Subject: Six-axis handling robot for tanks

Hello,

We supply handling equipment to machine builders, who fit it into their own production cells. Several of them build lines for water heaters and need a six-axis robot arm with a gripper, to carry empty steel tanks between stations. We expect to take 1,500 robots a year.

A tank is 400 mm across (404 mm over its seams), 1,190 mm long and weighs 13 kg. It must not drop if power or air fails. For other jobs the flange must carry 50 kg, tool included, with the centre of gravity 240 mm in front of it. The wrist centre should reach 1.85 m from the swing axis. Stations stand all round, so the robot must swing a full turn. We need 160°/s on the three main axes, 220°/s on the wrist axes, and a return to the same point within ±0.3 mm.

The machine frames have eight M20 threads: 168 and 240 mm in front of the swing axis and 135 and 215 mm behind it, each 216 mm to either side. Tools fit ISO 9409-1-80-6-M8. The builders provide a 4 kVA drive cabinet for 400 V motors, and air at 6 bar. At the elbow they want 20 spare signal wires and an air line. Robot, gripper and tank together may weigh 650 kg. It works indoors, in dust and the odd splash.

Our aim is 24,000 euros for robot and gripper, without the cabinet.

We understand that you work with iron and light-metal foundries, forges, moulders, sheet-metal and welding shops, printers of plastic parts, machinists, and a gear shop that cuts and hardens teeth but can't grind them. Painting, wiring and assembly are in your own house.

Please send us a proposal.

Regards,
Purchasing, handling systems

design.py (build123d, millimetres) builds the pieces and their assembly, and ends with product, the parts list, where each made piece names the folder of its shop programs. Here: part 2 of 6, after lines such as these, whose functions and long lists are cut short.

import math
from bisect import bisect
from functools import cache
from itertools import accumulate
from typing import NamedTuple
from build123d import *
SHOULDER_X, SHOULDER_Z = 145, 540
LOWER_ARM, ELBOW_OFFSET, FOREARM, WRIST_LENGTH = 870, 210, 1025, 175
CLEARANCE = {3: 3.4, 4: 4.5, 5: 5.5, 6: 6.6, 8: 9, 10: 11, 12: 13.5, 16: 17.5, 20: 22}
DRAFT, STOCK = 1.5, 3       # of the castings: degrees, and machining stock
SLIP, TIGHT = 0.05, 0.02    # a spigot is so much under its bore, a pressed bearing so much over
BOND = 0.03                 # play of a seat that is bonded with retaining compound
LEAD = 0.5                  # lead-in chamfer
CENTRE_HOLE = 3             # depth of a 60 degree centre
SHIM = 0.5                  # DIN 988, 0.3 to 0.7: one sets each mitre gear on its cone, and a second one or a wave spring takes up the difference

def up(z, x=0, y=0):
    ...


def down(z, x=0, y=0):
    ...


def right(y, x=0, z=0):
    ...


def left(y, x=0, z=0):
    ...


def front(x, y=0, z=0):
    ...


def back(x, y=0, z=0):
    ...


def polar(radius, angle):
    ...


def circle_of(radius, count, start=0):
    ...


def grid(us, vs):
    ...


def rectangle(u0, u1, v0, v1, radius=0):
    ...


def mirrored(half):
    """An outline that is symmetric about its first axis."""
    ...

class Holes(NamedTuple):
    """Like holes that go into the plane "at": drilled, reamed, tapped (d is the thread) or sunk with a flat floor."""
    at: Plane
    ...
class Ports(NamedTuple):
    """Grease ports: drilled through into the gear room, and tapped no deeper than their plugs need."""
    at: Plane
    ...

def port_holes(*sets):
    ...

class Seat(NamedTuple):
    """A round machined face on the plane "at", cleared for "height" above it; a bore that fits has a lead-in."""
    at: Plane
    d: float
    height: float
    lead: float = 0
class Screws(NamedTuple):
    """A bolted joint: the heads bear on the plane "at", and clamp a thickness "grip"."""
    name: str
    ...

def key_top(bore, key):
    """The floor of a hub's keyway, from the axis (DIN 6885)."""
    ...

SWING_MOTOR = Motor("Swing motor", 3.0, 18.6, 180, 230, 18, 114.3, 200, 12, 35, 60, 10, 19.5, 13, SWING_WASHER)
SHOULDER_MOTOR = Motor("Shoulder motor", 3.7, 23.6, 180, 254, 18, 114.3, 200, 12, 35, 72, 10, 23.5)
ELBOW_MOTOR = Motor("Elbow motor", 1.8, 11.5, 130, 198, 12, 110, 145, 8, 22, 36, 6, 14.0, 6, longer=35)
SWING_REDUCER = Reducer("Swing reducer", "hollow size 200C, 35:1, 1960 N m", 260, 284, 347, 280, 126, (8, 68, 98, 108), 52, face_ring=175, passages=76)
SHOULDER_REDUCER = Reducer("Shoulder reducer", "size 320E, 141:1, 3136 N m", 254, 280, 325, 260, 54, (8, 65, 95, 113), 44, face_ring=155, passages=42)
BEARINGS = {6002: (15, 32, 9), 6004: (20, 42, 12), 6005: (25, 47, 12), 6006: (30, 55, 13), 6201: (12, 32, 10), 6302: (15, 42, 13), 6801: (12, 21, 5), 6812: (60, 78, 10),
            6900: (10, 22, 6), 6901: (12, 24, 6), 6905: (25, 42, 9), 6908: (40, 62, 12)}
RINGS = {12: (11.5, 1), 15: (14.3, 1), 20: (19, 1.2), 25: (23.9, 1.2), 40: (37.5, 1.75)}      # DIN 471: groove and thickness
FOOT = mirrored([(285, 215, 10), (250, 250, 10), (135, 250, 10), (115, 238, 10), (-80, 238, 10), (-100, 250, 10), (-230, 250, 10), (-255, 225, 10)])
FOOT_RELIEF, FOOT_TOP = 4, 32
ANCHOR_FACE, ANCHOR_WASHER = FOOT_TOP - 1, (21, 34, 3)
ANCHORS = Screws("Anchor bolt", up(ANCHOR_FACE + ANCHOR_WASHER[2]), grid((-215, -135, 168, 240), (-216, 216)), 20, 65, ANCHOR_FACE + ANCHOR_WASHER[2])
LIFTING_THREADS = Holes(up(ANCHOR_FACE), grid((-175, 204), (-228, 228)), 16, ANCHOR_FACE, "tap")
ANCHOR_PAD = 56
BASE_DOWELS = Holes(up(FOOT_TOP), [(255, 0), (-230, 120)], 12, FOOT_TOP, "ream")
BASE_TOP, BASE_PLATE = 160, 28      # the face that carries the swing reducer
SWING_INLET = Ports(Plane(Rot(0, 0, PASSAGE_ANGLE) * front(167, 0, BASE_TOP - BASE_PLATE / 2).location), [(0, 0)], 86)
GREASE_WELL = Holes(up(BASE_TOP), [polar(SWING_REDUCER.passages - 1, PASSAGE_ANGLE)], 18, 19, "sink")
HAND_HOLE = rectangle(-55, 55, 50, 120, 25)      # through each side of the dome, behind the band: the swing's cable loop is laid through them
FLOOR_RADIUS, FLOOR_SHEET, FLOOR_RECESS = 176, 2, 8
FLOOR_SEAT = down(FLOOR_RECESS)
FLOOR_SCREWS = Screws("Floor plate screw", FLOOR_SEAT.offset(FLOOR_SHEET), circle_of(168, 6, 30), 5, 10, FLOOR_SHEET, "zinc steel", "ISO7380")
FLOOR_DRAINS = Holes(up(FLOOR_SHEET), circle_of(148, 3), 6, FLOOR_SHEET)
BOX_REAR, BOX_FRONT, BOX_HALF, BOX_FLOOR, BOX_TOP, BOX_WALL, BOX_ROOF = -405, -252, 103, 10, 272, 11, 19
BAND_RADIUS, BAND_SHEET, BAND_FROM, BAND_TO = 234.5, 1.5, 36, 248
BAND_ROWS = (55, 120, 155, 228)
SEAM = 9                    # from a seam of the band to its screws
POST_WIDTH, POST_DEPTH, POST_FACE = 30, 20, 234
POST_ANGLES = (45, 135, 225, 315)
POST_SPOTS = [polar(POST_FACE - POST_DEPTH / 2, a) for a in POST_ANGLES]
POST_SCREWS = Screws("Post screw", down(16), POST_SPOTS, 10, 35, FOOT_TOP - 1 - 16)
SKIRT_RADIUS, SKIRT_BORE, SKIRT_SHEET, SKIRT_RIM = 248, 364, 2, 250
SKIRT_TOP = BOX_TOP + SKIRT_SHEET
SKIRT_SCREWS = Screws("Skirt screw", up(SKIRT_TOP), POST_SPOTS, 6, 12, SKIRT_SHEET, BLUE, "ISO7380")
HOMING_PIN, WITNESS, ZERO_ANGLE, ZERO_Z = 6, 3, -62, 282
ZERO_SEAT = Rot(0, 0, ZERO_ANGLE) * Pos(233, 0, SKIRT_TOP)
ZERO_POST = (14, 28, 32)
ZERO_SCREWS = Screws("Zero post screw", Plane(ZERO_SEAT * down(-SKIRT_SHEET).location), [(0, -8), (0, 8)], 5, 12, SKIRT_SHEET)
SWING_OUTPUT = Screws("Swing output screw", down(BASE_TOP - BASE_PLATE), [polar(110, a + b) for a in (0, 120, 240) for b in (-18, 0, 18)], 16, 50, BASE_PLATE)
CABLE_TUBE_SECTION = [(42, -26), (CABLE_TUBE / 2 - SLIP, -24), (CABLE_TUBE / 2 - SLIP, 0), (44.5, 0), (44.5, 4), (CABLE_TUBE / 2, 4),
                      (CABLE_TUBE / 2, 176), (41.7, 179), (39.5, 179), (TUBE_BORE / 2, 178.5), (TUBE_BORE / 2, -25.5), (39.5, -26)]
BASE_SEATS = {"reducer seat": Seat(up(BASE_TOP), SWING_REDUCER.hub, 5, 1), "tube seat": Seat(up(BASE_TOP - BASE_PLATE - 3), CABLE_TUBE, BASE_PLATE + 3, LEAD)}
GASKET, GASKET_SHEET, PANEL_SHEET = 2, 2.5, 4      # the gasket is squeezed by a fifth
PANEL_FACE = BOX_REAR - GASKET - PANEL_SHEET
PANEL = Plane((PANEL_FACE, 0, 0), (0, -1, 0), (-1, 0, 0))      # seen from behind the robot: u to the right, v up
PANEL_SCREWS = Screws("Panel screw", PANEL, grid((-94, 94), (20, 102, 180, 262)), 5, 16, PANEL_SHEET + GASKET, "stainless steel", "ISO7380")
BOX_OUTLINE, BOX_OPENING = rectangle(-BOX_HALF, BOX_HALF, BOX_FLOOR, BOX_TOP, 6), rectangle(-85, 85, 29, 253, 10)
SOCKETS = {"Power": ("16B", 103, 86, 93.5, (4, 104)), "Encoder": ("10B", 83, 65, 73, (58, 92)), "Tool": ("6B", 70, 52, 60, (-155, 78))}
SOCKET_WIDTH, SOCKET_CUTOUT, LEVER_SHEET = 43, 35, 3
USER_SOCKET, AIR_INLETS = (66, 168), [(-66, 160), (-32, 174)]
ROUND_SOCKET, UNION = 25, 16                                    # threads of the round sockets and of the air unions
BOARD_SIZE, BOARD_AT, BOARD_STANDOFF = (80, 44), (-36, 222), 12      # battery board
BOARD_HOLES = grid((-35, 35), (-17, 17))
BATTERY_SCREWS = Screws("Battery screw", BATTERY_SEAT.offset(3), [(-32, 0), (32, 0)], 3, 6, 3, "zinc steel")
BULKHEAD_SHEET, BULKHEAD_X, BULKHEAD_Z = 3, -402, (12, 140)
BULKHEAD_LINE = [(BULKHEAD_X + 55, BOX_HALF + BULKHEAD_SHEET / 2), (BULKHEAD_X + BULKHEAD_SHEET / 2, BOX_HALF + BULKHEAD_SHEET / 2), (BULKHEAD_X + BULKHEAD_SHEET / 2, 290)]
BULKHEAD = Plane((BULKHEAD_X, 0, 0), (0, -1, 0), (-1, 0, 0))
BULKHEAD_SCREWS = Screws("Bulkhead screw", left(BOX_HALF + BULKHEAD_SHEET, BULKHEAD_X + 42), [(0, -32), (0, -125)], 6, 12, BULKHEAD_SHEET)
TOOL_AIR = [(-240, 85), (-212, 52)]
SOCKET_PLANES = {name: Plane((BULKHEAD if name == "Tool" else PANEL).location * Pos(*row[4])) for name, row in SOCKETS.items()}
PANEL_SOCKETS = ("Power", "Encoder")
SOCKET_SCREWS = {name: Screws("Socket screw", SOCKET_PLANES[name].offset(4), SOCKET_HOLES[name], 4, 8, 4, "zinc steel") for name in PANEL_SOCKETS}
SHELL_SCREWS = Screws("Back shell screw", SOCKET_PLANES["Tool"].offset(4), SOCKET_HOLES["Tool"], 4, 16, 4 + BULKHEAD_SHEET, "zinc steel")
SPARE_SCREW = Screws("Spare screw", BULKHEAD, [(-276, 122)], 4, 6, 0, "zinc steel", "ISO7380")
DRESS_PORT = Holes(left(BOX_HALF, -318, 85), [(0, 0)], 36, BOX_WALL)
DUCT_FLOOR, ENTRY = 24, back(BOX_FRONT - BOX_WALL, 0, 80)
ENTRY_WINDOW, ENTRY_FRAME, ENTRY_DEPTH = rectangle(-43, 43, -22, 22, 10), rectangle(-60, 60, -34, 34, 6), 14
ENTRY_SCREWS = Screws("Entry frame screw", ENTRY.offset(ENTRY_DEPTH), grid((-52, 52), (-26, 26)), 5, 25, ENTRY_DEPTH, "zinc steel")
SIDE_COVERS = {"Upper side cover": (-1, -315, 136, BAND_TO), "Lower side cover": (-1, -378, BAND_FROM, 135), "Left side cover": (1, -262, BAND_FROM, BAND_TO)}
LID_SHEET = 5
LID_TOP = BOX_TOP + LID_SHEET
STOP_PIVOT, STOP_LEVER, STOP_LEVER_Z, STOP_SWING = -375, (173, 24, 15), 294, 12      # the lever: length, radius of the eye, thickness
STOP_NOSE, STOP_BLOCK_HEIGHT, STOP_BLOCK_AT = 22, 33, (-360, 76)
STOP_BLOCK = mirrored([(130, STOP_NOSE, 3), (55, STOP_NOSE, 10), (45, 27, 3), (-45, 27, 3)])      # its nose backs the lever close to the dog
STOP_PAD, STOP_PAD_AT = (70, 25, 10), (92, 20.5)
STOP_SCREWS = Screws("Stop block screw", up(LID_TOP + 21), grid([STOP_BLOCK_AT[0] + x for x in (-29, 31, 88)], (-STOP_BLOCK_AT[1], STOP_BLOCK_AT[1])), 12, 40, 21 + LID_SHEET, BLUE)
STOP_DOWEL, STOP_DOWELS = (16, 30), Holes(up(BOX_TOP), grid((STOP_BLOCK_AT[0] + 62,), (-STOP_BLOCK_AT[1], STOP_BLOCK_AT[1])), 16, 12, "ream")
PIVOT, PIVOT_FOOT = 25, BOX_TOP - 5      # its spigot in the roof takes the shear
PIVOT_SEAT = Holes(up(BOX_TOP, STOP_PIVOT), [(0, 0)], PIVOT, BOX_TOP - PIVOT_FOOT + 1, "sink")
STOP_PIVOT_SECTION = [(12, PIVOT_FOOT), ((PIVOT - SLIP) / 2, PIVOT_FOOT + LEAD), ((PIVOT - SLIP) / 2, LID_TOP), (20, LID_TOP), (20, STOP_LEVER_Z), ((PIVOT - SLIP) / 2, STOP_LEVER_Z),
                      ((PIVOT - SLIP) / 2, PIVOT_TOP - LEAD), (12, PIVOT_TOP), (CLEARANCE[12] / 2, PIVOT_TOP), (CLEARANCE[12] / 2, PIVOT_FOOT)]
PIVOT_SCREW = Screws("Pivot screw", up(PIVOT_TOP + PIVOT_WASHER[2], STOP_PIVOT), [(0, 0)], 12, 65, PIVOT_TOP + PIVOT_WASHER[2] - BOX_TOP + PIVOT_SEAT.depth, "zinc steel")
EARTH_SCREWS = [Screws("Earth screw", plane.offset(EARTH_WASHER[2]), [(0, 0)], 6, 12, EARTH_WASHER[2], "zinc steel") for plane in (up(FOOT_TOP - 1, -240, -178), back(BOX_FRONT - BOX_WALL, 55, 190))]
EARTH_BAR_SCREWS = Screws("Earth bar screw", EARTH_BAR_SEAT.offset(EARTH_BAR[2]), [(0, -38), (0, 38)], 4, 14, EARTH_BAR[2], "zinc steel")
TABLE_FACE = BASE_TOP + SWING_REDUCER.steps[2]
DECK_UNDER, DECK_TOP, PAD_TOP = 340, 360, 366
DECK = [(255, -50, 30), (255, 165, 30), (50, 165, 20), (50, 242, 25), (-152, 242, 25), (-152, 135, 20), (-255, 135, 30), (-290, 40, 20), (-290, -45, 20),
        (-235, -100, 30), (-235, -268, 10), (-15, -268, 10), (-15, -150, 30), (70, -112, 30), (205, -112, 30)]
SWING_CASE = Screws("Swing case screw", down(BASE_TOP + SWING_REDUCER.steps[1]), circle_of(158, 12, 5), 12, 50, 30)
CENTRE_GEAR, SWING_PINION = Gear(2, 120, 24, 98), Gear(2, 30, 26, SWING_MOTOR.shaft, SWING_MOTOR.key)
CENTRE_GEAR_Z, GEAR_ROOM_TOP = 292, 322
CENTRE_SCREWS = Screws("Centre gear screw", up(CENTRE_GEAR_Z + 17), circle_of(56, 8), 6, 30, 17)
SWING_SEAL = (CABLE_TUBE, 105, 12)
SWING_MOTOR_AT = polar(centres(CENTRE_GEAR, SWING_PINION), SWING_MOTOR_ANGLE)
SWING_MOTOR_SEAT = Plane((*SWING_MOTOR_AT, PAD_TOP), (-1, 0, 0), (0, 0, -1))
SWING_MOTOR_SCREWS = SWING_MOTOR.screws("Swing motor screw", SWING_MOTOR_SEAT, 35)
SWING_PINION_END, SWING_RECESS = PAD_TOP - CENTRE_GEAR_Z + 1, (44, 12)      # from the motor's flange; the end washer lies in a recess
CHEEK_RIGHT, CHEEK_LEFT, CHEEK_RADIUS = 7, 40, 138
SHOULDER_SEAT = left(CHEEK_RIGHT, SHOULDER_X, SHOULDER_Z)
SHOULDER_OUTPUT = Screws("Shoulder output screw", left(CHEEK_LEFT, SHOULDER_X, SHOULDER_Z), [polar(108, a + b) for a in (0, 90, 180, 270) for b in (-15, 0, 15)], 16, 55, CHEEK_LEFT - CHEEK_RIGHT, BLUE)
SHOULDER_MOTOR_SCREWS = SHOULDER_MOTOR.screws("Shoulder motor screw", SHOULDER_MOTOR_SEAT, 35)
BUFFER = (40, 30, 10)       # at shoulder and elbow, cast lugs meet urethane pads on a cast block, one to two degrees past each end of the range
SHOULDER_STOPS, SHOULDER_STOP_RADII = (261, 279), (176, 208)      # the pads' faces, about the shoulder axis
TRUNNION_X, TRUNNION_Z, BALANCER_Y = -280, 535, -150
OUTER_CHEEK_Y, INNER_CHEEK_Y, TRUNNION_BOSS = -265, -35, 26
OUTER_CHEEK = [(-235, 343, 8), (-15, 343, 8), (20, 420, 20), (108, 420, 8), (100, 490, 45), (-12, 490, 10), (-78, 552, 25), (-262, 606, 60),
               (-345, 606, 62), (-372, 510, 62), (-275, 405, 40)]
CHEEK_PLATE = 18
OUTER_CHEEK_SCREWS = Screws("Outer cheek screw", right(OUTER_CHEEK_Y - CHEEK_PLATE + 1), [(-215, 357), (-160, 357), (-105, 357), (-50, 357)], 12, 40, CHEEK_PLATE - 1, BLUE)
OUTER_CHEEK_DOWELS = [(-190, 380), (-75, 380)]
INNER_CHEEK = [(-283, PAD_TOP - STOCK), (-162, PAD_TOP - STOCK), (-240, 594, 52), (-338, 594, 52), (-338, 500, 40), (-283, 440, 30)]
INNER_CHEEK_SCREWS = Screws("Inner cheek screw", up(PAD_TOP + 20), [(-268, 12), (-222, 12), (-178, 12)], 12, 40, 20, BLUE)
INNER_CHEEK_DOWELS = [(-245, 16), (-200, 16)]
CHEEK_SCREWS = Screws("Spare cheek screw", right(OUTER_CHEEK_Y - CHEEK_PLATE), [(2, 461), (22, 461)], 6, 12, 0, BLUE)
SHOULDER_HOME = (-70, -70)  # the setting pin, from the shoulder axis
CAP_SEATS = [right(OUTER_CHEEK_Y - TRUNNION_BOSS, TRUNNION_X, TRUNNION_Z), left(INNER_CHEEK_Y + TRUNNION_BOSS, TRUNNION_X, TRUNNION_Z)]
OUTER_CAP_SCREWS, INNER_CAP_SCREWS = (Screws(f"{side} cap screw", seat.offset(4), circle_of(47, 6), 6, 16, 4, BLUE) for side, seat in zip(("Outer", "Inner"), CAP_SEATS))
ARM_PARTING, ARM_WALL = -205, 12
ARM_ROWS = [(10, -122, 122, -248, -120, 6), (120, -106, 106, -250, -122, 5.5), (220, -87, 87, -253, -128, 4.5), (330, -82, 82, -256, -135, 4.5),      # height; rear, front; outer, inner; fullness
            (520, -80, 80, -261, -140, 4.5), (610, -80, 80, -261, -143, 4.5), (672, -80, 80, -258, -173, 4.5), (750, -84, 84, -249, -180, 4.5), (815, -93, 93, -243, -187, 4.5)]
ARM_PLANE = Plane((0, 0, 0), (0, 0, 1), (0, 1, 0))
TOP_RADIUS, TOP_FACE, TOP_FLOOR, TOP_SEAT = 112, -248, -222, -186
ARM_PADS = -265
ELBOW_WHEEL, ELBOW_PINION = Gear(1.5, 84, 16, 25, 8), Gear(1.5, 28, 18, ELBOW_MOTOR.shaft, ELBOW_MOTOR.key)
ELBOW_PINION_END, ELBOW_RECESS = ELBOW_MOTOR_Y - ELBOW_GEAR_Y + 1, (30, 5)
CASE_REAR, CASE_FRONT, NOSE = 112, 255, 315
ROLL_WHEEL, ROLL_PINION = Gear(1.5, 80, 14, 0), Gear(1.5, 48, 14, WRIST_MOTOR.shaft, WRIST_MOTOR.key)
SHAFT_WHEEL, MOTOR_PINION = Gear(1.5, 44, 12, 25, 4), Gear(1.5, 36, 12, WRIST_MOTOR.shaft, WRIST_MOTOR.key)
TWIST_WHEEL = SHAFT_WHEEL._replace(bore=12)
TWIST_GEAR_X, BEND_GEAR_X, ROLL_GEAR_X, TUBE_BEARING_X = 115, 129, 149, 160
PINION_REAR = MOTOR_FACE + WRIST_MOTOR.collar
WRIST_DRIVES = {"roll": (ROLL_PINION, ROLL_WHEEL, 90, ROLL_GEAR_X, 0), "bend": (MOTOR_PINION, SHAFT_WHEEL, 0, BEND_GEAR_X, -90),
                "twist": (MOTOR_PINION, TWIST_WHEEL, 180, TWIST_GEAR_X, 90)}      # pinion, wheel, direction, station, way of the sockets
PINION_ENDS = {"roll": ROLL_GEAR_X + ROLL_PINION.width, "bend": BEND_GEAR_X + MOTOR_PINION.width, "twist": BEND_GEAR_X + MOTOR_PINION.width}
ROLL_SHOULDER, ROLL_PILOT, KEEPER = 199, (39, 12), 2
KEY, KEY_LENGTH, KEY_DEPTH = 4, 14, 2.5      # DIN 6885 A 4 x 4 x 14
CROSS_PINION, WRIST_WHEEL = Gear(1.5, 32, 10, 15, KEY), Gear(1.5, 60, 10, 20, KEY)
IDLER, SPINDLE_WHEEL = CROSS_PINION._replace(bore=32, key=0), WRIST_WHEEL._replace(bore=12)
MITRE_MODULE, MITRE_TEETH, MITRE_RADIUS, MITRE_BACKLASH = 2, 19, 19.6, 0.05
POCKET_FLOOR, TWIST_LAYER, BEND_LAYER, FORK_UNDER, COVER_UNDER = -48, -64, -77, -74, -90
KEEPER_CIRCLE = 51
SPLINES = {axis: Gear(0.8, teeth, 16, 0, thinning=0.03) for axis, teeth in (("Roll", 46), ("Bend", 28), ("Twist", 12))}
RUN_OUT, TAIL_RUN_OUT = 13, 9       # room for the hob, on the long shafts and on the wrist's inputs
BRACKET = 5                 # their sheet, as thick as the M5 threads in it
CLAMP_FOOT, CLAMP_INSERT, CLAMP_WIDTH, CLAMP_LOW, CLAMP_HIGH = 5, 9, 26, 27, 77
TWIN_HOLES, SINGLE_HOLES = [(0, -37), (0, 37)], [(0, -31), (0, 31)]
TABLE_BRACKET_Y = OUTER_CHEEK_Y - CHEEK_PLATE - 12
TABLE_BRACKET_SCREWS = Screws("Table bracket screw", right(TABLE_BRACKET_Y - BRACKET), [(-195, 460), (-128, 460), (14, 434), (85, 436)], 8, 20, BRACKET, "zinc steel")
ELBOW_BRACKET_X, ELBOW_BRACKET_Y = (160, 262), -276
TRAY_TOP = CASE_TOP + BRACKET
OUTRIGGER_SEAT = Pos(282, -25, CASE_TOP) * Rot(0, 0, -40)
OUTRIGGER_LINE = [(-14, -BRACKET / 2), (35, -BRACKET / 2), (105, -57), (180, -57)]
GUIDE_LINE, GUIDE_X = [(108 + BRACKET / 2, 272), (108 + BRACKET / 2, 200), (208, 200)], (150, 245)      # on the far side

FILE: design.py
GUIDE_SCREWS = Screws("Guide bracket screw", left(108 + BRACKET), [(165, -262), (230, -262)], 6, 12, BRACKET)
WRIST_RAIL = mirrored([(215, 18, 8), (70, 18, 20), (40, 62, 10), (-20, 62, 10), (-70, 41, 20), (-135, 41, 10), (-165, 30, 20), (-330, 30, 8)])
RAIL_SCREWS = Screws("Rail screw", down(COVER_UNDER - BRACKET), mirrored([(-5, 54.7), (-102, 33.7)]), 4, 12, BRACKET, "zinc steel")
RAIL_UNDER = COVER_UNDER - BRACKET
HANGERS = {"Long hanger": (-260, -186), "Short hanger": (5, -148)}      # where the conduit passes them
HANGER_WIDTH = 64
HANGER_SCREWS = Screws("Hanger screw", down(RAIL_UNDER - BRACKET), [(x + a, 0) for x, _ in HANGERS.values() for a in (-22, 22)], 5, 10, BRACKET, "zinc steel")


def clamp_seat(plane, u, v, way):
    """A clamp stands on the plane at u, v; the cable runs through it along the seat's x."""
    return plane.location * Pos(u, v) * Rot(0, 0, way)


def clamp_screws(name, plane, seats, holes):
    spots = [tuple(plane.to_local_coords((seat * Pos(*hole)).position))[:2] for seat in seats for hole in holes]
    return Screws(name, plane.offset(CLAMP_FOOT), spots, 5, 10, CLAMP_FOOT, "zinc steel")


TABLE_SIDE, ARM_SIDE, ELBOW_SIDE = right(TABLE_BRACKET_Y - BRACKET), right(ARM_PADS - BRACKET), right(ELBOW_BRACKET_Y)
TABLE_CLAMPS = [clamp_seat(TABLE_SIDE, -160, 392, 0), clamp_seat(TABLE_SIDE, 48, 396, 4)]
ARM_CLAMPS = [clamp_seat(ARM_SIDE, 64, 190, 97), clamp_seat(ARM_SIDE, 32, 575, 94)]
ELBOW_CLAMP = clamp_seat(ELBOW_SIDE, 205, 104, 35)
DECK_CLAMPS = [clamp_seat(up(PAD_TOP), -216, 91, 172)]
OUTRIGGER_END = Plane(OUTRIGGER_SEAT * Pos(0, 0, OUTRIGGER_LINE[-1][1] + BRACKET / 2))
END_CLAMP = clamp_seat(OUTRIGGER_END, 149, 0, 143)
TRAY_CLAMPS = [clamp_seat(up(TRAY_TOP), 85, 30, 160), clamp_seat(up(TRAY_TOP), 33, 52, 155)]
GUIDE_UNDER, GUIDE_UPPER = down(GUIDE_LINE[-1][1] - BRACKET / 2), up(GUIDE_LINE[-1][1] + BRACKET / 2)
CASE_CLAMP, GUIDE_RING = clamp_seat(GUIDE_UNDER, 228, -162, 180), clamp_seat(GUIDE_UPPER, 197, 162, 0)
HANGER_SIDE = right(CLAMP_LOW)
WRIST_CLAMPS = [clamp_seat(HANGER_SIDE, x, z, 0) for x, z in HANGERS.values()]
TABLE_CLAMP_SCREWS = clamp_screws("Table clamp screw", TABLE_SIDE, TABLE_CLAMPS, TWIN_HOLES)
ARM_CLAMP_SCREWS = clamp_screws("Arm clamp screw", ARM_SIDE, ARM_CLAMPS, TWIN_HOLES)
ELBOW_CLAMP_SCREWS = clamp_screws("Elbow clamp screw", ELBOW_SIDE, [ELBOW_CLAMP], TWIN_HOLES)
DECK_CLAMP_SCREWS = clamp_screws("Deck clamp screw", down(DECK_UNDER + CLAMP_FOOT), DECK_CLAMPS, SINGLE_HOLES)._replace(length=35, grip=PAD_TOP - DECK_UNDER)
END_CLAMP_SCREWS = clamp_screws("End clamp screw", OUTRIGGER_END, [END_CLAMP], TWIN_HOLES)
TRAY_CLAMP_SCREWS = clamp_screws("Tray clamp screw", up(TRAY_TOP), TRAY_CLAMPS, SINGLE_HOLES)
CASE_CLAMP_SCREWS = clamp_screws("Case clamp screw", GUIDE_UNDER, [CASE_CLAMP], TWIN_HOLES)
GUIDE_RING_SCREWS = clamp_screws("Guide ring screw", GUIDE_UPPER, [GUIDE_RING], TWIN_HOLES)
WRIST_CLAMP_SCREWS = clamp_screws("Wrist clamp screw", HANGER_SIDE, WRIST_CLAMPS, SINGLE_HOLES)
GRIPPER_CLAMP = clamp_seat(back(0), -112, 64, 215)
GRIPPER_CLAMP_SCREWS = clamp_screws("Gripper clamp screw", back(0), [GRIPPER_CLAMP], SINGLE_HOLES)._replace(length=16)


def post_face(angle, out=0):
    return Plane((*polar(POST_FACE + out, angle), 0), (*polar(1, angle + 90), 0), (*polar(1, angle), 0))


def cover_line(side, end):
    """A side cover runs from a rear post to the connector box."""
    face, y = post_face(180 - side * 45, BAND_SHEET / 2), side * (BOX_HALF + BAND_SHEET / 2)
    return [tuple(face.from_local_coords((side * u, 0)))[:2] for u in (0.5, 24)] + [(end, y), (end - 24, y)]


BAND_SCREWS = [Screws("Band screw", post_face(a, BAND_RADIUS + BAND_SHEET - POST_FACE), grid(us, BAND_ROWS), 5, 12, 2, "stainless steel", "ISO7380")
               for a, us in zip(POST_ANGLES, ((-SEAM, SEAM), (-SEAM,), (SEAM,), (-SEAM, SEAM)))]
COVER_POST_SCREWS = [Screws("Band screw", post_face(180 - side * 45, BAND_SHEET), grid((side * SEAM,), [z for z in BAND_ROWS if z0 < z < z1]), 5, 12, BAND_SHEET, "stainless steel", "ISO7380")
                     for side, end, z0, z1 in SIDE_COVERS.values()]
COVER_BOX_SCREWS = [Screws("Band screw", (left if side > 0 else right)(side * (BOX_HALF + BAND_SHEET), end - 15), [(0, -side * z) for z in (z0 + 15, z1 - 15)], 5, 12, BAND_SHEET, "stainless steel", "ISO7380")
                    for side, end, z0, z1 in SIDE_COVERS.values()]


# ---------------------------------------------------------------- features
def outline(corners):
    """A face on XY through corners (u, v), or (u, v, radius) where they are rounded."""
    points, runs = [Vector(*corner[:2]) for corner in corners], []
    for k, corner in enumerate(corners):
        p, radius = points[k], corner[2] if len(corner) > 2 else 0
        a, b = (points[k - 1] - p).normalized(), (points[(k + 1) % len(points)] - p).normalized()
        half = math.radians(a.get_angle(b)) / 2
        runs.append([p + a * radius / math.tan(half), p + (a + b).normalized() * radius * (1 / math.sin(half) - 1), p + b * radius / math.tan(half)] if radius else [p])
    edges = []
    for run, following in zip(runs, runs[1:] + runs[:1]):
        if len(run) > 1:
            edges.append(Edge.make_three_point_arc(*run))
        if (run[-1] - following[0]).length > 1e-6:
            edges.append(Edge.make_line(run[-1], following[0]))
    face = Face(Wire(edges))
    return face if face.normal_at().Z > 0 else -face


def turn(section, at=Plane.XY, mode=Mode.ADD):
    """Revolves a half section of (r, z) about the plane's normal."""
    revolve(at.location * Plane.XZ.location * outline(section), Axis(at.origin, at.z_dir), mode=mode)


def pad(corners, at, height, taper=0, edge=0, mode=Mode.ADD):
    """Extrudes an outline from a plane, with draft, and rounds the far edge."""
    solid = extrude(at.location * outline(corners), height, taper=taper, mode=Mode.PRIVATE).solid()
    if edge:
        solid = solid.fillet(edge, solid.faces().sort_by(Axis(at.origin, at.z_dir))[-1].edges())
    add(solid, mode=mode)


def boss(at, spots, d, height, mode=Mode.ADD):
    with Locations(at), Locations(*spots):
        Cylinder(d / 2, abs(height), align=(Align.CENTER, Align.CENTER, Align.MIN if height > 0 else Align.MAX), mode=mode)


def cast_boss(at, spots, d, height):
    with Locations(at), Locations(*spots):
        Cone(d / 2 + height * 0.1, d / 2, height, align=(Align.CENTER, Align.CENTER, Align.MIN))


def drill(*sets):
    for holes in sets:
        boss(holes.at, holes.spots, holes.d, -holes.depth, Mode.SUBTRACT)
        if holes.kind == "tap":
            boss(holes.at, holes.spots, *tap_drill(holes, -1), Mode.SUBTRACT)


def cut_slot(slot):
    pad(slot.corners(), slot.at.offset(-slot.depth), slot.depth, mode=Mode.SUBTRACT)


def tap_drill(holes, way=1):
    return round(holes.d - holes.pitch + 0.01, 1), way * (holes.depth + 2 * holes.pitch)


def roof(at):
    """Cuts off all beyond the plane, with draft to both sides of the parting plane y = 0."""
    fall = 200 * math.tan(math.radians(DRAFT))
    pad([(0, 0), (-fall, 200), (60, 200), (60, -200), (-fall, -200)], Plane(at.origin, at.z_dir, at.z_dir.cross(Vector(0, 1, 0))).offset(-400), 800, mode=Mode.SUBTRACT)


def radial(angle, radii, back_by=0):
    """Points on a radial line, set back from it counterclockwise."""
    return [tuple(Vector(r, back_by).rotate(Axis.Z, angle))[:2] for r in radii]


def flipped(corners):
    return [(u, -v, *rest) for u, v, *rest in corners]


def witness(at):
    return Holes(at, [(0, 0)], WITNESS, 2)


def bore(*seats):
    for at, d, height, lead in seats:
        mouth = [(d / 2, height - lead), (d / 2 + lead, height)] if lead else [(d / 2, height)]
        turn([(0, 0), (d / 2, 0), *mouth, (0, height)], at, Mode.SUBTRACT)


def spot_faces(screws, d, height):
    return Holes(screws.at.offset(height), screws.spots, d, height, "sink")


def strip(line, sheet, at, width):
    """Bent sheet along a middle line; the bends have an inner radius of one thickness."""
    points = [Vector(*p) for p in line]
    ways = [(b - a).normalized() for a, b in zip(points, points[1:])]
    sides = {1: [], -1: []}
    for p, a, b in zip(points, ways[:1] + ways, ways + ways[-1:]):
        across, bend = Vector(-a.Y - b.Y, a.X + b.X) / (1 + a.dot(b)), a.cross(b).Z
        for side, corners in sides.items():
            q = p + across * side * sheet / 2
            corners.append((q.X, q.Y, 0 if abs(bend) < 1e-6 else sheet if bend * side > 0 else 2 * sheet))
    pad(sides[-1] + sides[1][::-1], at, width)


def arm_section(x, y0, y1, z0, z1, fullness):
    """A full, round-cornered section; both halves lean in from the parting by the draft."""
    y, half, edges = (y0 + y1) / 2, (y1 - y0) / 2, []
    for high in (z1 - ARM_PARTING, z0 - ARM_PARTING):
        lean = math.tan(math.radians(DRAFT)) * abs(high)
        turns = [k * math.pi / 400 for k in range(401)]
        rise = [abs(math.sin(t)) ** (2 / fullness) if 0 < k < 400 else 0 for k, t in enumerate(turns)]
        fine = [Vector(x, y + (half - lean * r) * math.copysign(abs(math.cos(t)) ** (2 / fullness), math.cos(t)), ARM_PARTING + high * r) for t, r in zip(turns, rise)]
        run = [0, *accumulate((b - a).length for a, b in zip(fine, fine[1:]))]
        spots = [(bisect(run, s := run[-1] * k / 12) - 1, s) for k in range(1, 12)]
        points = [fine[0], *(fine[i] + (fine[i + 1] - fine[i]) * ((s - run[i]) / (run[i + 1] - run[i])) for i, s in spots), fine[-1]]
        ways = [Vector(0, -lean, way * high).normalized() * (run[-1] / 12) for way in (1, -1)]
        edges.append(Edge.make_spline(points, ways, parameters=list(range(13)), scale=False))
    return Wire(edges)


def even(rows, count=28):
    """Rows at even steps, on curves that pass through the given ones and never overshoot them."""
    steps = [b[0] - a[0] for a, b in zip(rows, rows[1:])]
    rates = [[(v - u) / h for u, v in zip(a, b)] for a, b, h in zip(rows, rows[1:], steps)]
    slopes = [rates[0], *([2 * p * q / (p + q) if p * q > 0 else 0 for p, q in zip(a, b)] for a, b in zip(rates, rates[1:])), rates[-1]]
    for i in range(count):
        s, k = i * sum(steps) / (count - 1), 0
        while k < len(steps) - 1 and s > steps[k]:
            s, k = s - steps[k], k + 1
        t, h = s / steps[k], steps[k]
        yield [(1 + 2 * t) * (1 - t) ** 2 * a + t * (1 - t) ** 2 * h * p + t * t * (3 - 2 * t) * b + t * t * (t - 1) * h * q for a, b, p, q in zip(rows[k], rows[k + 1], slopes[k], slopes[k + 1])]


@cache
def arm_body(wall=0):
    """The lower arm's shank, or with a wall the room in it, which ends under the upper hub."""
    rows = [(z, x0 + wall, x1 - wall, y0 + wall, y1 - wall, n) for z, x0, x1, y0, y1, n in even(ARM_ROWS)]
    return Solid.make_loft([ARM_PLANE * arm_section(*row) for row in rows if not wall or 20 < row[0] < LOWER_ARM - TOP_RADIUS - 10])


def half_tooth(module, teeth, radius, backlash):
    """Half the angle that an involute tooth of 20 degrees fills at a radius."""
    pitch = module * teeth / 2
    pressure, here = math.radians(20), math.acos(min(1, pitch * math.cos(math.radians(20)) / radius))
    return math.degrees((math.pi * module / 2 - backlash) / (2 * pitch) + math.tan(pressure) - pressure - math.tan(here) + here)


def cut_teeth(gear, z=0):
    """A tooth stands on +x, over the keyway."""
    start = max(gear.root, (gear.tip - gear.module) * math.cos(math.radians(20)))
    radii = (start, (start + gear.tip) / 2, gear.tip + 0.05)
    flank = [polar(r, 180 / gear.teeth - half_tooth(gear.module, gear.teeth, r, gear.backlash)) for r in radii]
    foot = [polar(gear.root, 180 / gear.teeth - half_tooth(gear.module, gear.teeth, start, gear.backlash))] if start > gear.root + 0.05 else []
    gap = Pos(0, 0, z) * tooth_gap(foot, flank, gear.tip + 1)
    extrude([Rot(0, 0, (k + 0.5) * 360 / gear.teeth) * gap for k in range(gear.teeth)], gear.width, dir=(0, 0, 1), mode=Mode.SUBTRACT)
    if gear.key:
        cut_keyway(gear.bore, gear.key)


def spline_hole(spline):
    """The broached outline that slides on a splined shaft."""
    base, least = (spline.tip - spline.module) * math.cos(math.radians(20)), spline_bore(spline) / 2 + 0.05
    start = max(base, least)
    radii = [least] * (least < base) + [start + (spline.tip + 0.1 - start) * k / 3 for k in range(4)]
    flank = [(r, half_tooth(spline.module, spline.teeth, r, -0.02)) for r in radii]
    return [polar(r, 360 * k / spline.teeth + side * angle) for k in range(spline.teeth) for side in (-1, 1) for r, angle in flank[::-side]]


def spline_bore(spline):
    return math.ceil(2 * spline.module * (spline.teeth - 2) + 0.2) / 2


def spline_end(spline, end, way=1):
    """The half section from the foot of the hob's run-out to the end of a splined shaft."""
    neck, start = round(spline.root - 0.05, 2), end - way * spline.width
    return [(neck, start - RUN_OUT if way > 0 else start + TAIL_RUN_OUT), (neck, start), (spline.tip, start), (spline.tip, end - way), (spline.tip - 1, end)]


def splined_tail(spline, tail, d):
    """The half section from a splined lower end up to a shaft of diameter d."""
    foot = tail + spline.width + TAIL_RUN_OUT
    return [*spline_end(spline, tail, -1)[::-1], (spline.tip, foot), (d / 2, foot + LEAD)]


def tooth_gap(foot, flank, beyond):
    other = [(u, -v) for u, v in flank]
    floor = Wire.make_polygon([flank[0], *foot, *((u, -v) for u, v in foot), other[0]], close=False)
    mouth = Wire.make_polygon([other[2], (beyond, other[2][1]), (beyond, flank[2][1]), flank[2]], close=False)
    return Face(Wire([*floor.edges(), Edge.make_three_point_arc(*other), *mouth.edges(), Edge.make_three_point_arc(*flank[::-1])]))


def cut_keyway(d, key):
    pad(rectangle(0, key_top(d, key), -key / 2, key / 2), up(-200), 400, mode=Mode.SUBTRACT)


def cut_key_seats(d, stations):
    for z in stations:
        pad(rectangle(-KEY / 2, KEY / 2, z - KEY_LENGTH / 2, z + KEY_LENGTH / 2, KEY / 2), front(d / 2 - KEY_DEPTH), KEY, mode=Mode.SUBTRACT)


MITRE_CONE = MITRE_MODULE * MITRE_TEETH / math.sqrt(2)
MITRE_HEEL = Plane(Vector(1, 0, -1).normalized() * MITRE_CONE, (1, 0, 1), (1, 0, -1))


def mitre_flank():
    """A gap's flank at the heel, from root to tip: Tredgold's involute, seen from the apex."""
    points, virtual = [], MITRE_TEETH * math.sqrt(2)
    for radius in (MITRE_CONE - 1.25 * MITRE_MODULE, MITRE_CONE * math.cos(math.radians(20)), MITRE_CONE, MITRE_CONE + 1.05 * MITRE_MODULE):
        angle = 180 / virtual - half_tooth(MITRE_MODULE, virtual, radius, MITRE_BACKLASH)
        p = Vector(*polar(radius, angle * math.sqrt(2)), radius - 2 * MITRE_CONE)
        points.append(tuple(MITRE_HEEL.to_local_coords(p * (MITRE_CONE / p.dot(MITRE_HEEL.z_dir))))[:2])
    return points


def cut_mitre_teeth():
    """The apex is the origin, the gear lies below it, and a tooth stands on +x."""
    sections = []
    for share in (0.55, 1.2):
        points = [(u * share, v * share) for u, v in mitre_flank()]
        sections.append(MITRE_HEEL.offset((share - 1) * MITRE_CONE).location * tooth_gap(points[:1], points[1:], 3 * share).outer_wire())
    gap = Solid.make_loft(sections, ruled=True)
    add([Rot(0, 0, (k + 0.5) * 360 / MITRE_TEETH) * gap for k in range(MITRE_TEETH)], mode=Mode.SUBTRACT)


def groove(d, z, below=None):
    """The groove for a retaining ring that bears on the height z, upward; the shaft under it may be thinner."""
    floor, thickness = RINGS[d]
    return [((below or d) / 2, z - thickness - 0.1), (floor / 2, z - thickness - 0.1), (floor / 2, z), (d / 2, z)]


def centre_hole(z, way=1):
    return [(0, z + way * CENTRE_HOLE), (CENTRE_HOLE * math.tan(math.pi / 6), z)][::way]


def shaft_end(d, z):
    return [(d / 2 - LEAD, z), (d / 2, z + LEAD)]


# ---------------------------------------------------------------- base
@cache
def base_casting():
    with BuildPart() as casting:
        pad(FOOT, up(FOOT_RELIEF), FOOT_TOP - FOOT_RELIEF, DRAFT, 3)
        cast_boss(down(FOOT_RELIEF), ANCHORS.spots, ANCHOR_PAD, FOOT_RELIEF + STOCK)
        turn([(0, FOOT_TOP - 2), (182, FOOT_TOP - 2), (171, FOOT_TOP + 8, 12), (166, BASE_TOP + 5, 10), (128, BASE_TOP + 5), (127, BASE_TOP + STOCK), (0, BASE_TOP + STOCK)])      # behind the band
        pad(BOX_OUTLINE, front(BOX_REAR), BOX_FRONT - BOX_REAR, edge=5)
        pad(rectangle(-72, 72, BOX_FLOOR, 140, 12), front(BOX_FRONT - 5), 115)      # cable duct
        pad(rectangle(BOX_WALL - BOX_HALF, BOX_HALF - BOX_WALL, BOX_FLOOR + BOX_WALL, BOX_TOP - BOX_ROOF, 8), front(BOX_REAR + 18), BOX_FRONT - BOX_REAR - 18 - BOX_WALL, edge=5, mode=Mode.SUBTRACT)
        pad(BOX_OPENING, front(BOX_REAR), 20, mode=Mode.SUBTRACT)
        pad(rectangle(-60, 60, DUCT_FLOOR, 124, 12), front(BOX_FRONT + 3), 127, mode=Mode.SUBTRACT)
        pad(ENTRY_WINDOW, ENTRY, -20, mode=Mode.SUBTRACT)
        pad(HAND_HOLE, right(180), 360, mode=Mode.SUBTRACT)
        under = BASE_TOP - BASE_PLATE - 2
        turn([(0, 0), (FLOOR_RADIUS + 4, 0), (FLOOR_RADIUS + 2, FLOOR_RECESS), (157, FLOOR_RECESS), (152, under, 12), (39, under), (39, BASE_TOP + 10), (0, BASE_TOP + 10)], mode=Mode.SUBTRACT)
    return casting.part


BASE_SINKS = [Holes(down(-STOCK), ANCHORS.spots, ANCHOR_PAD + 4, STOCK, "sink"), spot_faces(SWING_OUTPUT, 28, 2), POST_SCREWS.sunk(12),
              *(Holes(up(FOOT_TOP), spots, d, FOOT_TOP - ANCHOR_FACE, "sink") for spots, d in ((ANCHORS.spots, 36), (POST_SPOTS, 40), (LIFTING_THREADS.spots, 35))),
              GREASE_WELL, spot_faces(EARTH_SCREWS[0], 22, 1)._replace(at=EARTH_SCREWS[0].tapped().at.offset(1)), PIVOT_SEAT]
BASE_HOLES = [ANCHORS.clear(ANCHOR_WASHER[2]), BASE_DOWELS, SWING_OUTPUT.clear(), POST_SCREWS.clear(), PANEL_SCREWS.tapped(18), BULKHEAD_SCREWS.tapped(BOX_WALL), DRESS_PORT,
              ENTRY_SCREWS.tapped(), FLOOR_SCREWS.tapped(), LIFTING_THREADS, *port_holes(SWING_INLET),
              STOP_SCREWS.tapped(BOX_ROOF), STOP_DOWELS, PIVOT_SCREW.tapped(), *(screws.tapped(BOX_WALL) for screws in COVER_BOX_SCREWS), *(screws.tapped() for screws in EARTH_SCREWS)]


def make_base():
    with BuildPart() as base:
        add(base_casting())
        bore(*BASE_SEATS.values())
        drill(*BASE_SINKS, *BASE_HOLES)
    return base.part


def make_floor_plate():
    with BuildPart() as plate:
        boss(Plane.XY, [(0, 0)], 2 * FLOOR_RADIUS, FLOOR_SHEET)
        drill(FLOOR_SCREWS.clear().seen_from(FLOOR_SEAT), FLOOR_DRAINS)
    return plate.part


def make_cable_tube():
    with BuildPart() as cable_tube:
        turn(CABLE_TUBE_SECTION)
    return cable_tube.part


POST_MIDDLE = POST_FACE - POST_DEPTH / 2
POST_HOLES = [Holes(front(POST_DEPTH / 2), grid((-SEAM, SEAM), BAND_ROWS), 5, 12, "tap"), Holes(down(FOOT_TOP - 1), [(0, 0)], 10, 23, "tap"), Holes(up(BOX_TOP), [(0, 0)], 6, 12, "tap")]


def make_band_post():
    with BuildPart() as post:
        pad(rectangle(-POST_DEPTH / 2, POST_DEPTH / 2, -POST_WIDTH / 2, POST_WIDTH / 2), up(FOOT_TOP - 1), BOX_TOP - FOOT_TOP + 1)
        drill(*POST_HOLES)
    return post.part


BAND_ARC, BAND_HOLE = 89.75, 6.5
BAND_HOLE_ANGLE = 45 - math.degrees(SEAM / BAND_RADIUS)


def make_band():
    with BuildPart() as band:
        with BuildSketch(Plane.XZ.rotated((0, 0, -BAND_ARC / 2))):
            with Locations((BAND_RADIUS, BAND_FROM)):
                Rectangle(BAND_SHEET, BAND_TO - BAND_FROM, align=Align.MIN)
        revolve(axis=Axis.Z, revolution_arc=BAND_ARC)
        drill(*(Holes(post_face(a, 4), grid((0,), BAND_ROWS), BAND_HOLE, 6) for a in (-BAND_HOLE_ANGLE, BAND_HOLE_ANGLE)))
    return band.part


def make_side_cover(name):
    (side, end, z0, z1), k = SIDE_COVERS[name], list(SIDE_COVERS).index(name)
    with BuildPart() as cover:
        strip(cover_line(side, end), BAND_SHEET, up(z0), z1 - z0)
        drill(COVER_POST_SCREWS[k].clear(), COVER_BOX_SCREWS[k].clear())
    return cover.part


SKIRT_EDGE = 6

SKIRT_HOLES = [SKIRT_SCREWS.clear(), ZERO_SCREWS.clear()]


def make_skirt():
    with BuildPart() as skirt:
        turn([(SKIRT_BORE / 2, SKIRT_TOP), (SKIRT_RADIUS, SKIRT_TOP, SKIRT_EDGE + SKIRT_SHEET), (SKIRT_RADIUS, SKIRT_RIM), (SKIRT_RADIUS - SKIRT_SHEET, SKIRT_RIM),
              (SKIRT_RADIUS - SKIRT_SHEET, BOX_TOP, SKIRT_EDGE), (SKIRT_BORE / 2, BOX_TOP)])
        drill(*SKIRT_HOLES)
    return skirt.part


ZERO_HOLES = [ZERO_SCREWS.tapped().seen_from(ZERO_SEAT), Holes(front(ZERO_POST[0] / 2, 0, ZERO_Z - SKIRT_TOP), [(0, 0)], HOMING_PIN, ZERO_POST[0], "ream")]


def make_zero_post():
    with BuildPart() as post:
        Box(*ZERO_POST, align=(Align.CENTER, Align.CENTER, Align.MIN))
        drill(*ZERO_HOLES)
    return post.part


PANEL_TAPS = [screws.tapped(PANEL_SHEET) for screws in (*(SOCKET_SCREWS[name] for name in PANEL_SOCKETS), BATTERY_SCREWS, EARTH_BAR_SCREWS)]


def socket_cutout(name):
    return rectangle(-SOCKET_CUTOUT / 2, SOCKET_CUTOUT / 2, -SOCKETS[name][2] / 2, SOCKETS[name][2] / 2, 2)


def make_connector_panel():
    with BuildPart() as panel:
        with BuildSketch(PANEL):
            with Locations((0, (BOX_FLOOR + BOX_TOP) / 2)):
                RectangleRounded(2 * BOX_HALF, BOX_TOP - BOX_FLOOR, 4)
            with Locations(USER_SOCKET):
                Circle(ROUND_SOCKET / 2 + 0.2, mode=Mode.SUBTRACT)
            with Locations(*AIR_INLETS):
                Circle(UNION / 2 + 0.2, mode=Mode.SUBTRACT)
            with Locations(BOARD_AT), Locations(*BOARD_HOLES):
                Circle(2.1, mode=Mode.SUBTRACT)
        extrude(amount=-PANEL_SHEET)
        for name in PANEL_SOCKETS:
            pad(socket_cutout(name), SOCKET_PLANES[name], -PANEL_SHEET, mode=Mode.SUBTRACT)
        drill(PANEL_SCREWS.clear(), *PANEL_TAPS)
    return panel.part


def make_panel_gasket():
    with BuildPart() as gasket:
        pad(BOX_OUTLINE, front(BOX_REAR - GASKET_SHEET), GASKET_SHEET)
        pad(BOX_OPENING, front(BOX_REAR - GASKET_SHEET), GASKET_SHEET, mode=Mode.SUBTRACT)
        drill(PANEL_SCREWS.clear())
    return gasket.part


def make_battery_board():
    with BuildPart() as board:
        with BuildSketch():
            Rectangle(*BOARD_SIZE)
            with Locations(*BOARD_HOLES):
                Circle(1.6, mode=Mode.SUBTRACT)
        extrude(amount=1.6)
    return board.part


BULKHEAD_HOLES = [BULKHEAD_SCREWS.clear(), SHELL_SCREWS.clear(4), Holes(BULKHEAD, TOOL_AIR, UNION + 0.4, BULKHEAD_SHEET)]
BULKHEAD_TAPS = [SPARE_SCREW.tapped(BULKHEAD_SHEET)]


def make_bulkhead():
    with BuildPart() as bulkhead:
        strip(BULKHEAD_LINE, BULKHEAD_SHEET, up(BULKHEAD_Z[0]), BULKHEAD_Z[1] - BULKHEAD_Z[0])
        pad(socket_cutout("Tool"), SOCKET_PLANES["Tool"], -BULKHEAD_SHEET, mode=Mode.SUBTRACT)
        drill(*BULKHEAD_HOLES, *BULKHEAD_TAPS)
    return bulkhead.part


def make_stop_plate():
    with BuildPart() as plate:
        pad(rectangle(PANEL_FACE, BOX_FRONT - 5, -BOX_HALF, 137, 5), up(BOX_TOP), LID_SHEET)
        drill(STOP_SCREWS.clear(), *(Holes(holes.at.offset(LID_SHEET), holes.spots, holes.d + 1, LID_SHEET) for holes in (STOP_DOWELS, PIVOT_SEAT)))
    return plate.part


STOP_BLOCK_SEAT = Pos(*STOP_BLOCK_AT, LID_TOP)
STOP_BLOCK_HOLES = [h._replace(spots=h.spots[1::2]).seen_from(STOP_BLOCK_SEAT) for h in (STOP_SCREWS.clear(-12), STOP_SCREWS.sunk(12), STOP_DOWELS._replace(at=down(LID_TOP), spots=flipped(STOP_DOWELS.spots), depth=15))]


def make_stop_block():
    with BuildPart() as block:
        pad(STOP_BLOCK, Plane.XY, STOP_BLOCK_HEIGHT)
        drill(*STOP_BLOCK_HOLES)
    return block.part


def make_stop_pivot():
    with BuildPart() as pivot:
        turn(STOP_PIVOT_SECTION)
    return pivot.part


def make_stop_lever():      # the dog pushes it over, so that the swing covers a full turn; its flank then lies flat on a pad
    (length, eye, thickness), swing = STOP_LEVER, math.radians(STOP_SWING)
    flank = [(x, (STOP_BLOCK_AT[1] - STOP_NOSE - STOP_PAD[2] - x * math.sin(swing)) / math.cos(swing), r) for x, r in ((length, 3), (65, 30))]
    with BuildPart() as lever:
        pad(mirrored([*flank, (-eye, eye - 2, eye - 1)]), Plane.XY, thickness)
        drill(Holes(up(thickness), [(0, 0)], PIVOT + 0.25, thickness))
    return lever.part


# ---------------------------------------------------------------- turntable
TABLE_PADS = [rectangle(SWING_MOTOR_AT[0] - 91, SWING_MOTOR_AT[0] + 91, SWING_MOTOR_AT[1] - 87, SWING_MOTOR_AT[1] + 91, 10), rectangle(-284, -160, -38, 28, 10), rectangle(-238, -194, 50, 132, 10)]


@cache
def turntable_casting():
    middle = (DECK_UNDER + DECK_TOP) / 2
    block = radial(SHOULDER_STOPS[0], SHOULDER_STOP_RADII, BUFFER[2]) + radial(SHOULDER_STOPS[1], SHOULDER_STOP_RADII[::-1], -BUFFER[2])
    with BuildPart() as casting:
        for x in (61, 213):
            pad(rectangle(x, x + 18, CHEEK_LEFT - 8, 160), up(middle), 70, DRAFT)      # ribs
        pad([(161, DECK_TOP + 3), (161, 425), (CHEEK_LEFT - 10, 425), (CHEEK_LEFT - 10, 420)], front(50), 200, mode=Mode.SUBTRACT)
        turn([(0, TABLE_FACE - STOCK), (177.2, TABLE_FACE - STOCK), (178, 290, 6), (150, 303, 20), (150, 330, 20), (140, DECK_TOP, 4), (0, DECK_TOP)])
        pad(DECK, up(middle), DECK_TOP - middle, DRAFT, 3)
        pad(flipped(DECK), down(middle), middle - DECK_UNDER, DRAFT, 3)
        turn([(0, 279), (46, 279, 6), (50, middle), (0, middle)], up(0, *SWING_MOTOR_AT))
        pad(rectangle(135, 224.5, -11.5, 11.5, 4.5), down(middle), middle - STOP_LEVER_Z, DRAFT, 2)      # stop dog
        for corners in TABLE_PADS:
            pad(corners, up(DECK_TOP - 2), PAD_TOP + STOCK - DECK_TOP + 2, 5)
        pad(rectangle(-232, -18, OUTER_CHEEK_Y - 2.5, -237, 6), up(middle), 45, DRAFT, 3)      # carries the outer cheek
        cheek = [(52, middle), (240, middle), (262, 470), (28, 470)]
        pad(cheek, right(CHEEK_LEFT - 1), CHEEK_LEFT - CHEEK_RIGHT - 2)
        turn([(0, 6), (CHEEK_RADIUS, 6, 3), (CHEEK_RADIUS, CHEEK_RIGHT - CHEEK_LEFT - STOCK, 2), (0, CHEEK_RIGHT - CHEEK_LEFT - STOCK)], SHOULDER_SEAT.reverse())
        pad(block, right(-100, SHOULDER_X, SHOULDER_Z), -ARM_PARTING - 100)      # the shoulder's stop and its gusset
        pad([(-65, -100), (-16, -162), (16, -162), (65, -100)], up(DECK_UNDER - 2, SHOULDER_X), DECK_TOP - DECK_UNDER + 4)
        cast_boss(SWING_MOTOR_SEAT.offset(PAD_TOP - middle), SWING_MOTOR_SCREWS.spots, 28, 20)
        turn([(0, 240), (126, 240), (126, GEAR_ROOM_TOP, 4), (45, GEAR_ROOM_TOP), (45, 342, 6), (58, DECK_TOP + 1), (0, DECK_TOP + 1)], mode=Mode.SUBTRACT)
        turn([(0, 287), (37, 287, 3), (38, 350), (54, 358), (54, 380), (0, 380)], up(0, *SWING_MOTOR_AT), Mode.SUBTRACT)
        turn([(0, 10), (123, 10), (122, STOCK), (53, STOCK), (53, -40), (0, -40)], SHOULDER_SEAT.reverse(), Mode.SUBTRACT)
    return casting.part


TABLE_SEATS = {"reducer face": Seat(down(TABLE_FACE), 360, STOCK), "reducer seat": Seat(down(TABLE_FACE + 12), SWING_REDUCER.spigot, 12, 1),
               "seal seat": Seat(down(GEAR_ROOM_TOP + SWING_SEAL[2]), SWING_SEAL[1], SWING_SEAL[2], 1),
               "swing motor seat": Seat(up(PAD_TOP - 6, *SWING_MOTOR_AT), SWING_MOTOR.pilot, 6, 1),
               "output seat": Seat(SHOULDER_SEAT.reverse(), SHOULDER_REDUCER.hub, 6, 1), "motor face": Seat(SHOULDER_OUTPUT.at, 2 * CHEEK_RADIUS + 2, STOCK + 1),
               "shoulder motor seat": Seat(SHOULDER_OUTPUT.at.offset(-6), SHOULDER_MOTOR.pilot, 6, 1)}
CHEEK_LAND = rectangle(-245, -5, 330, 405)
# New grease goes in on one side of each main reducer and drives the old out on the other.
TABLE_PORTS = Ports(up(DECK_TOP), [(-95, -20), (60, -75)], DECK_TOP - GEAR_ROOM_TOP)      # the swing's outlets, in the roof of its gear room
SHOULDER_OUTLET = Ports(Plane(Pos(SHOULDER_X, 22, SHOULDER_Z) * Rot(0, 30, 0) * Pos(0, 0, CHEEK_RADIUS)), [(0, 0)], 87)      # on the motor's side
TABLE_HOLES = [SWING_CASE.tapped(), SWING_MOTOR_SCREWS.tapped(), SHOULDER_OUTPUT.clear(), SHOULDER_MOTOR_SCREWS.tapped(), OUTER_CHEEK_SCREWS.tapped(), TABLE_PORTS.tapped(), *port_holes(SHOULDER_OUTLET),
               INNER_CHEEK_SCREWS.tapped(PAD_TOP - DECK_UNDER), DECK_CLAMP_SCREWS.clear(), Holes(right(OUTER_CHEEK_Y), OUTER_CHEEK_DOWELS, 8, 13, "ream"), Holes(up(PAD_TOP), INNER_CHEEK_DOWELS, 8, 13, "ream"),
               Holes(Plane(Rot(0, 0, ZERO_ANGLE) * front(178, 0, ZERO_Z).location), [(0, 0)], HOMING_PIN, 8, "ream")]


def make_turntable():
    with BuildPart() as table:
        add(turntable_casting())
        for corners in TABLE_PADS:
            pad(corners, up(PAD_TOP), STOCK, mode=Mode.SUBTRACT)
        pad(CHEEK_LAND, right(OUTER_CHEEK_Y), 5, mode=Mode.SUBTRACT)
        bore(*TABLE_SEATS.values())
        drill(TABLE_PORTS.drilled(), *TABLE_HOLES)
    return table.part


CENTRE_GEAR_BLANK = CENTRE_GEAR.blank(0, 0, 0)
CENTRE_GEAR_HOLES = [h.seen_from(up(CENTRE_GEAR_Z)) for h in (CENTRE_SCREWS.clear(-7), CENTRE_SCREWS.sunk(7))]


def make_centre_gear():
    with BuildPart() as gear:
        turn(CENTRE_GEAR_BLANK)
        drill(*CENTRE_GEAR_HOLES)
        cut_teeth(CENTRE_GEAR)
    return gear.part


def eased(gear):
    """On ground shafting the play is in the bore."""
    return gear._replace(bore=gear.bore + BOND)


# name: the gear, its hub's diameter, and the hub's length below and above the teeth
GEARS = {"Swing pinion": (SWING_PINION, 52, 0, SWING_PINION_END - SWING_MOTOR.collar - SWING_PINION.width),
         "Elbow pinion": (ELBOW_PINION, 37, 0, ELBOW_PINION_END - ELBOW_MOTOR.collar - ELBOW_PINION.width), "Elbow wheel": (ELBOW_WHEEL, 44, 4, 0),
         **{f"{axis.title()} pinion": (pinion, 34, x - PINION_REAR, PINION_ENDS[axis] - x - pinion.width) for axis, (pinion, _, _, x, _) in WRIST_DRIVES.items()},
         "Roll wheel": (ROLL_WHEEL._replace(bore=spline_bore(SPLINES["Roll"])), 58, 0, ROLL_SHOULDER + ROLL_PILOT[1] - PINION_ENDS["roll"]),
         "Bend wheel": (eased(SHAFT_WHEEL), 38, 0, TUBE_BEARING_X - PINION_ENDS["bend"]),
         "Twist wheel": (eased(TWIST_WHEEL), 19, TWIST_GEAR_X - CASE_REAR, BEND_GEAR_X - TWIST_GEAR_X - TWIST_WHEEL.width),
         "Cross pinion": (CROSS_PINION, 24, 3, 6), "Idler": (IDLER, 0, 0, 0), "Sleeve wheel": (WRIST_WHEEL, 30, 0, 6 - SHIM), "Spindle wheel": (eased(SPINDLE_WHEEL), 18, 4, 0)}
RECESSES = {"Swing pinion": SWING_RECESS, "Elbow pinion": ELBOW_RECESS}
# The keeper's screws come out through these, and the sleeve then leaves the wrist with its wheel on.
WEB_HOLES = {"Sleeve wheel": [Holes(up(WRIST_WHEEL.width), circle_of(KEEPER_CIRCLE / 2, 2, 90), 9, WRIST_WHEEL.width)]}
BEARING_POCKETS = {"Roll wheel": (6005, TUBE_BEARING_X - ROLL_GEAR_X), "Bend wheel": (6201, 0), "Idler": (6002, 0)}      # the bearing, and how far it lies in


def gear_blank(name):
    gear, hub, below, above = GEARS[name]
    if name in RECESSES:
        d, depth = RECESSES[name]
        return [*gear.blank(hub, below, above)[:-2], (gear.bore / 2, depth), (d / 2, depth), (d / 2, LEAD), (d / 2 + LEAD, 0)]
    if name not in BEARING_POCKETS:
        return gear.blank(hub, below, above)
    number, sunk = BEARING_POCKETS[name]
    outside, width = BEARINGS[number][1], BEARINGS[number][2] + sunk
    seat, r, top = (outside - TIGHT) / 2, min(gear.bore, outside - 4) / 2, gear.width + above
    blank = gear._replace(bore=2 * r).blank(hub, below, above)[:-2]
    if name == "Roll wheel":
        pilot, depth = ROLL_PILOT[0] / 2, ROLL_PILOT[1]
        blank[-2:] = [(pilot + LEAD, top), (pilot, top - LEAD), (pilot, top - depth), (r, top - depth)]
    relief = [(r, width + 1), (outside / 2 - 3, width + 1), (outside / 2 - 3, width)] if hub else [(r, width)]
    return [*blank, *relief, (seat, width), (seat, LEAD), (seat + LEAD, 0)]


def make_gear(name):
    with BuildPart() as gear:
        turn(gear_blank(name))
        cut_teeth(GEARS[name][0])
        drill(*WEB_HOLES.get(name, []))
        if name == "Roll wheel":
            pad(spline_hole(SPLINES["Roll"]), Plane.XY, 100, mode=Mode.SUBTRACT)
    return gear.part


# ---------------------------------------------------------------- balancer
OUTER_LAND = rectangle(-230, -22, 347, 398, 6)
PAD_HOLES = Holes(right(OUTER_CHEEK_Y - 28), [(-178, 537), (-120, 537)], 10, 31, "tap")


@cache
def outer_cheek_casting():
    face = right(OUTER_CHEEK_Y + STOCK)
    with BuildPart() as casting:
        pad(OUTER_CHEEK, face.offset(STOCK), CHEEK_PLATE, DRAFT, 4)
        pad(rectangle(-299, -261, 590, 634, 5), face.offset(STOCK), CHEEK_PLATE - 1, DRAFT, 3)      # lug
        pad(OUTER_LAND, face, STOCK + 1, -10)
        cast_boss(face.offset(10), [(TRUNNION_X, TRUNNION_Z)], 124, TRUNNION_BOSS + 2 * STOCK - 10)
        pad(rectangle(-208, -104, 518, 553, 6), face.offset(10), 21, 5, 2)      # pad for the user's equipment
        pad([(-104, 530, 3), (-24, 455, 3), (-24, 425, 3), (-8, 425, 3), (-8, 465, 3), (-88, 542, 3)], face.offset(10), 16, 5)      # rib
        cast_boss(face.offset(10), TABLE_BRACKET_SCREWS.spots, 22, OUTER_CHEEK_Y - TABLE_BRACKET_Y + 2 * STOCK - 10)
        boss(face, [(TRUNNION_X, TRUNNION_Z)], 42, 40, Mode.SUBTRACT)
    return casting.part


def trunnion_seats(cap):
    return [Seat(cap, 128, STOCK), Seat(cap.offset(-19), BEARINGS[6006][1], 19, LEAD), Seat(cap.offset(-TRUNNION_BOSS - 0.3), 48, 7.3)]


OUTER_CHEEK_SINKS = [spot_faces(OUTER_CHEEK_SCREWS, 22, 1), Holes(right(TABLE_BRACKET_Y - STOCK), TABLE_BRACKET_SCREWS.spots, 26, STOCK, "sink")]
OUTER_PIN_HOLE, OUTER_SLOT = Holes(right(OUTER_CHEEK_Y - CHEEK_PLATE), OUTER_CHEEK_DOWELS, 8, CHEEK_PLATE, "ream").hole_and_slot()
OUTER_CHEEK_HOLES = [OUTER_CHEEK_SCREWS.clear(), TABLE_BRACKET_SCREWS.tapped(), PAD_HOLES, OUTER_PIN_HOLE, CHEEK_SCREWS.tapped(CHEEK_PLATE),
                     Holes(right(OUTER_CHEEK_Y - CHEEK_PLATE, SHOULDER_X, SHOULDER_Z), [SHOULDER_HOME], HOMING_PIN, CHEEK_PLATE, "ream")]


def make_outer_cheek():
    with BuildPart() as cheek:
        add(outer_cheek_casting())
        split(bisect_by=right(OUTER_CHEEK_Y))
        bore(*trunnion_seats(CAP_SEATS[0]))
        drill(*OUTER_CHEEK_SINKS, *OUTER_CHEEK_HOLES, OUTER_CAP_SCREWS.tapped())
        cut_slot(OUTER_SLOT)
    return cheek.part


FOOT_END, FOOT_HEIGHT = 27, INNER_CHEEK_SCREWS.grip
INNER_FOOT = rectangle(-285, -160, INNER_CHEEK_Y, FOOT_END + STOCK)
FOOT_CUTS = {"end of the foot": (rectangle(-300, -150, -PAD_TOP - 26, 6 - PAD_TOP), left(FOOT_END), STOCK),
             "top of the foot": (rectangle(-300, -150, -PAD_TOP - FOOT_HEIGHT - 16, -PAD_TOP - FOOT_HEIGHT), left(0), FOOT_END)}
FOOT_PIN_HOLE, FOOT_SLOT = Holes(down(PAD_TOP), flipped(INNER_CHEEK_DOWELS), 8, FOOT_HEIGHT + STOCK, "ream").hole_and_slot()
FOOT_HOLES = [Holes(down(PAD_TOP), flipped(INNER_CHEEK_SCREWS.spots), CLEARANCE[12], FOOT_HEIGHT + STOCK), FOOT_PIN_HOLE]
INNER_TOOLING = Holes(left(INNER_CHEEK_Y + CHEEK_PLATE), [(-262, -435), (-215, -435)], 9, CHEEK_PLATE)


@cache
def inner_cheek_casting():      # behind the drum
    with BuildPart() as casting:
        pad(flipped(INNER_CHEEK), left(INNER_CHEEK_Y), CHEEK_PLATE, DRAFT)
        pad(rectangle(-285, -160, -PAD_TOP - FOOT_HEIGHT - STOCK, STOCK + 1 - PAD_TOP), left(INNER_CHEEK_Y), FOOT_END + STOCK - INNER_CHEEK_Y, DRAFT)
        turn([(0, -TRUNNION_BOSS), (57.5, -TRUNNION_BOSS), (56.7, STOCK), (0, STOCK)], CAP_SEATS[1])
        boss(CAP_SEATS[1].offset(STOCK), [(0, 0)], 42, -40, Mode.SUBTRACT)
    return casting.part


def make_inner_cheek():
    with BuildPart() as cheek:
        add(inner_cheek_casting())
        split(bisect_by=up(PAD_TOP))
        bore(*trunnion_seats(CAP_SEATS[1]))
        for cut in FOOT_CUTS.values():
            pad(*cut, mode=Mode.SUBTRACT)
        drill(INNER_TOOLING, *FOOT_HOLES, INNER_CAP_SCREWS.tapped())
        cut_slot(FOOT_SLOT)
    return cheek.part


CAP_PORT = Ports(up(16), [(0, 0)], 17)
CAP_HOLES = [h.seen_from(CAP_SEATS[0]) for h in (OUTER_CAP_SCREWS.clear(-6), OUTER_CAP_SCREWS.sunk(6))] + port_holes(CAP_PORT)
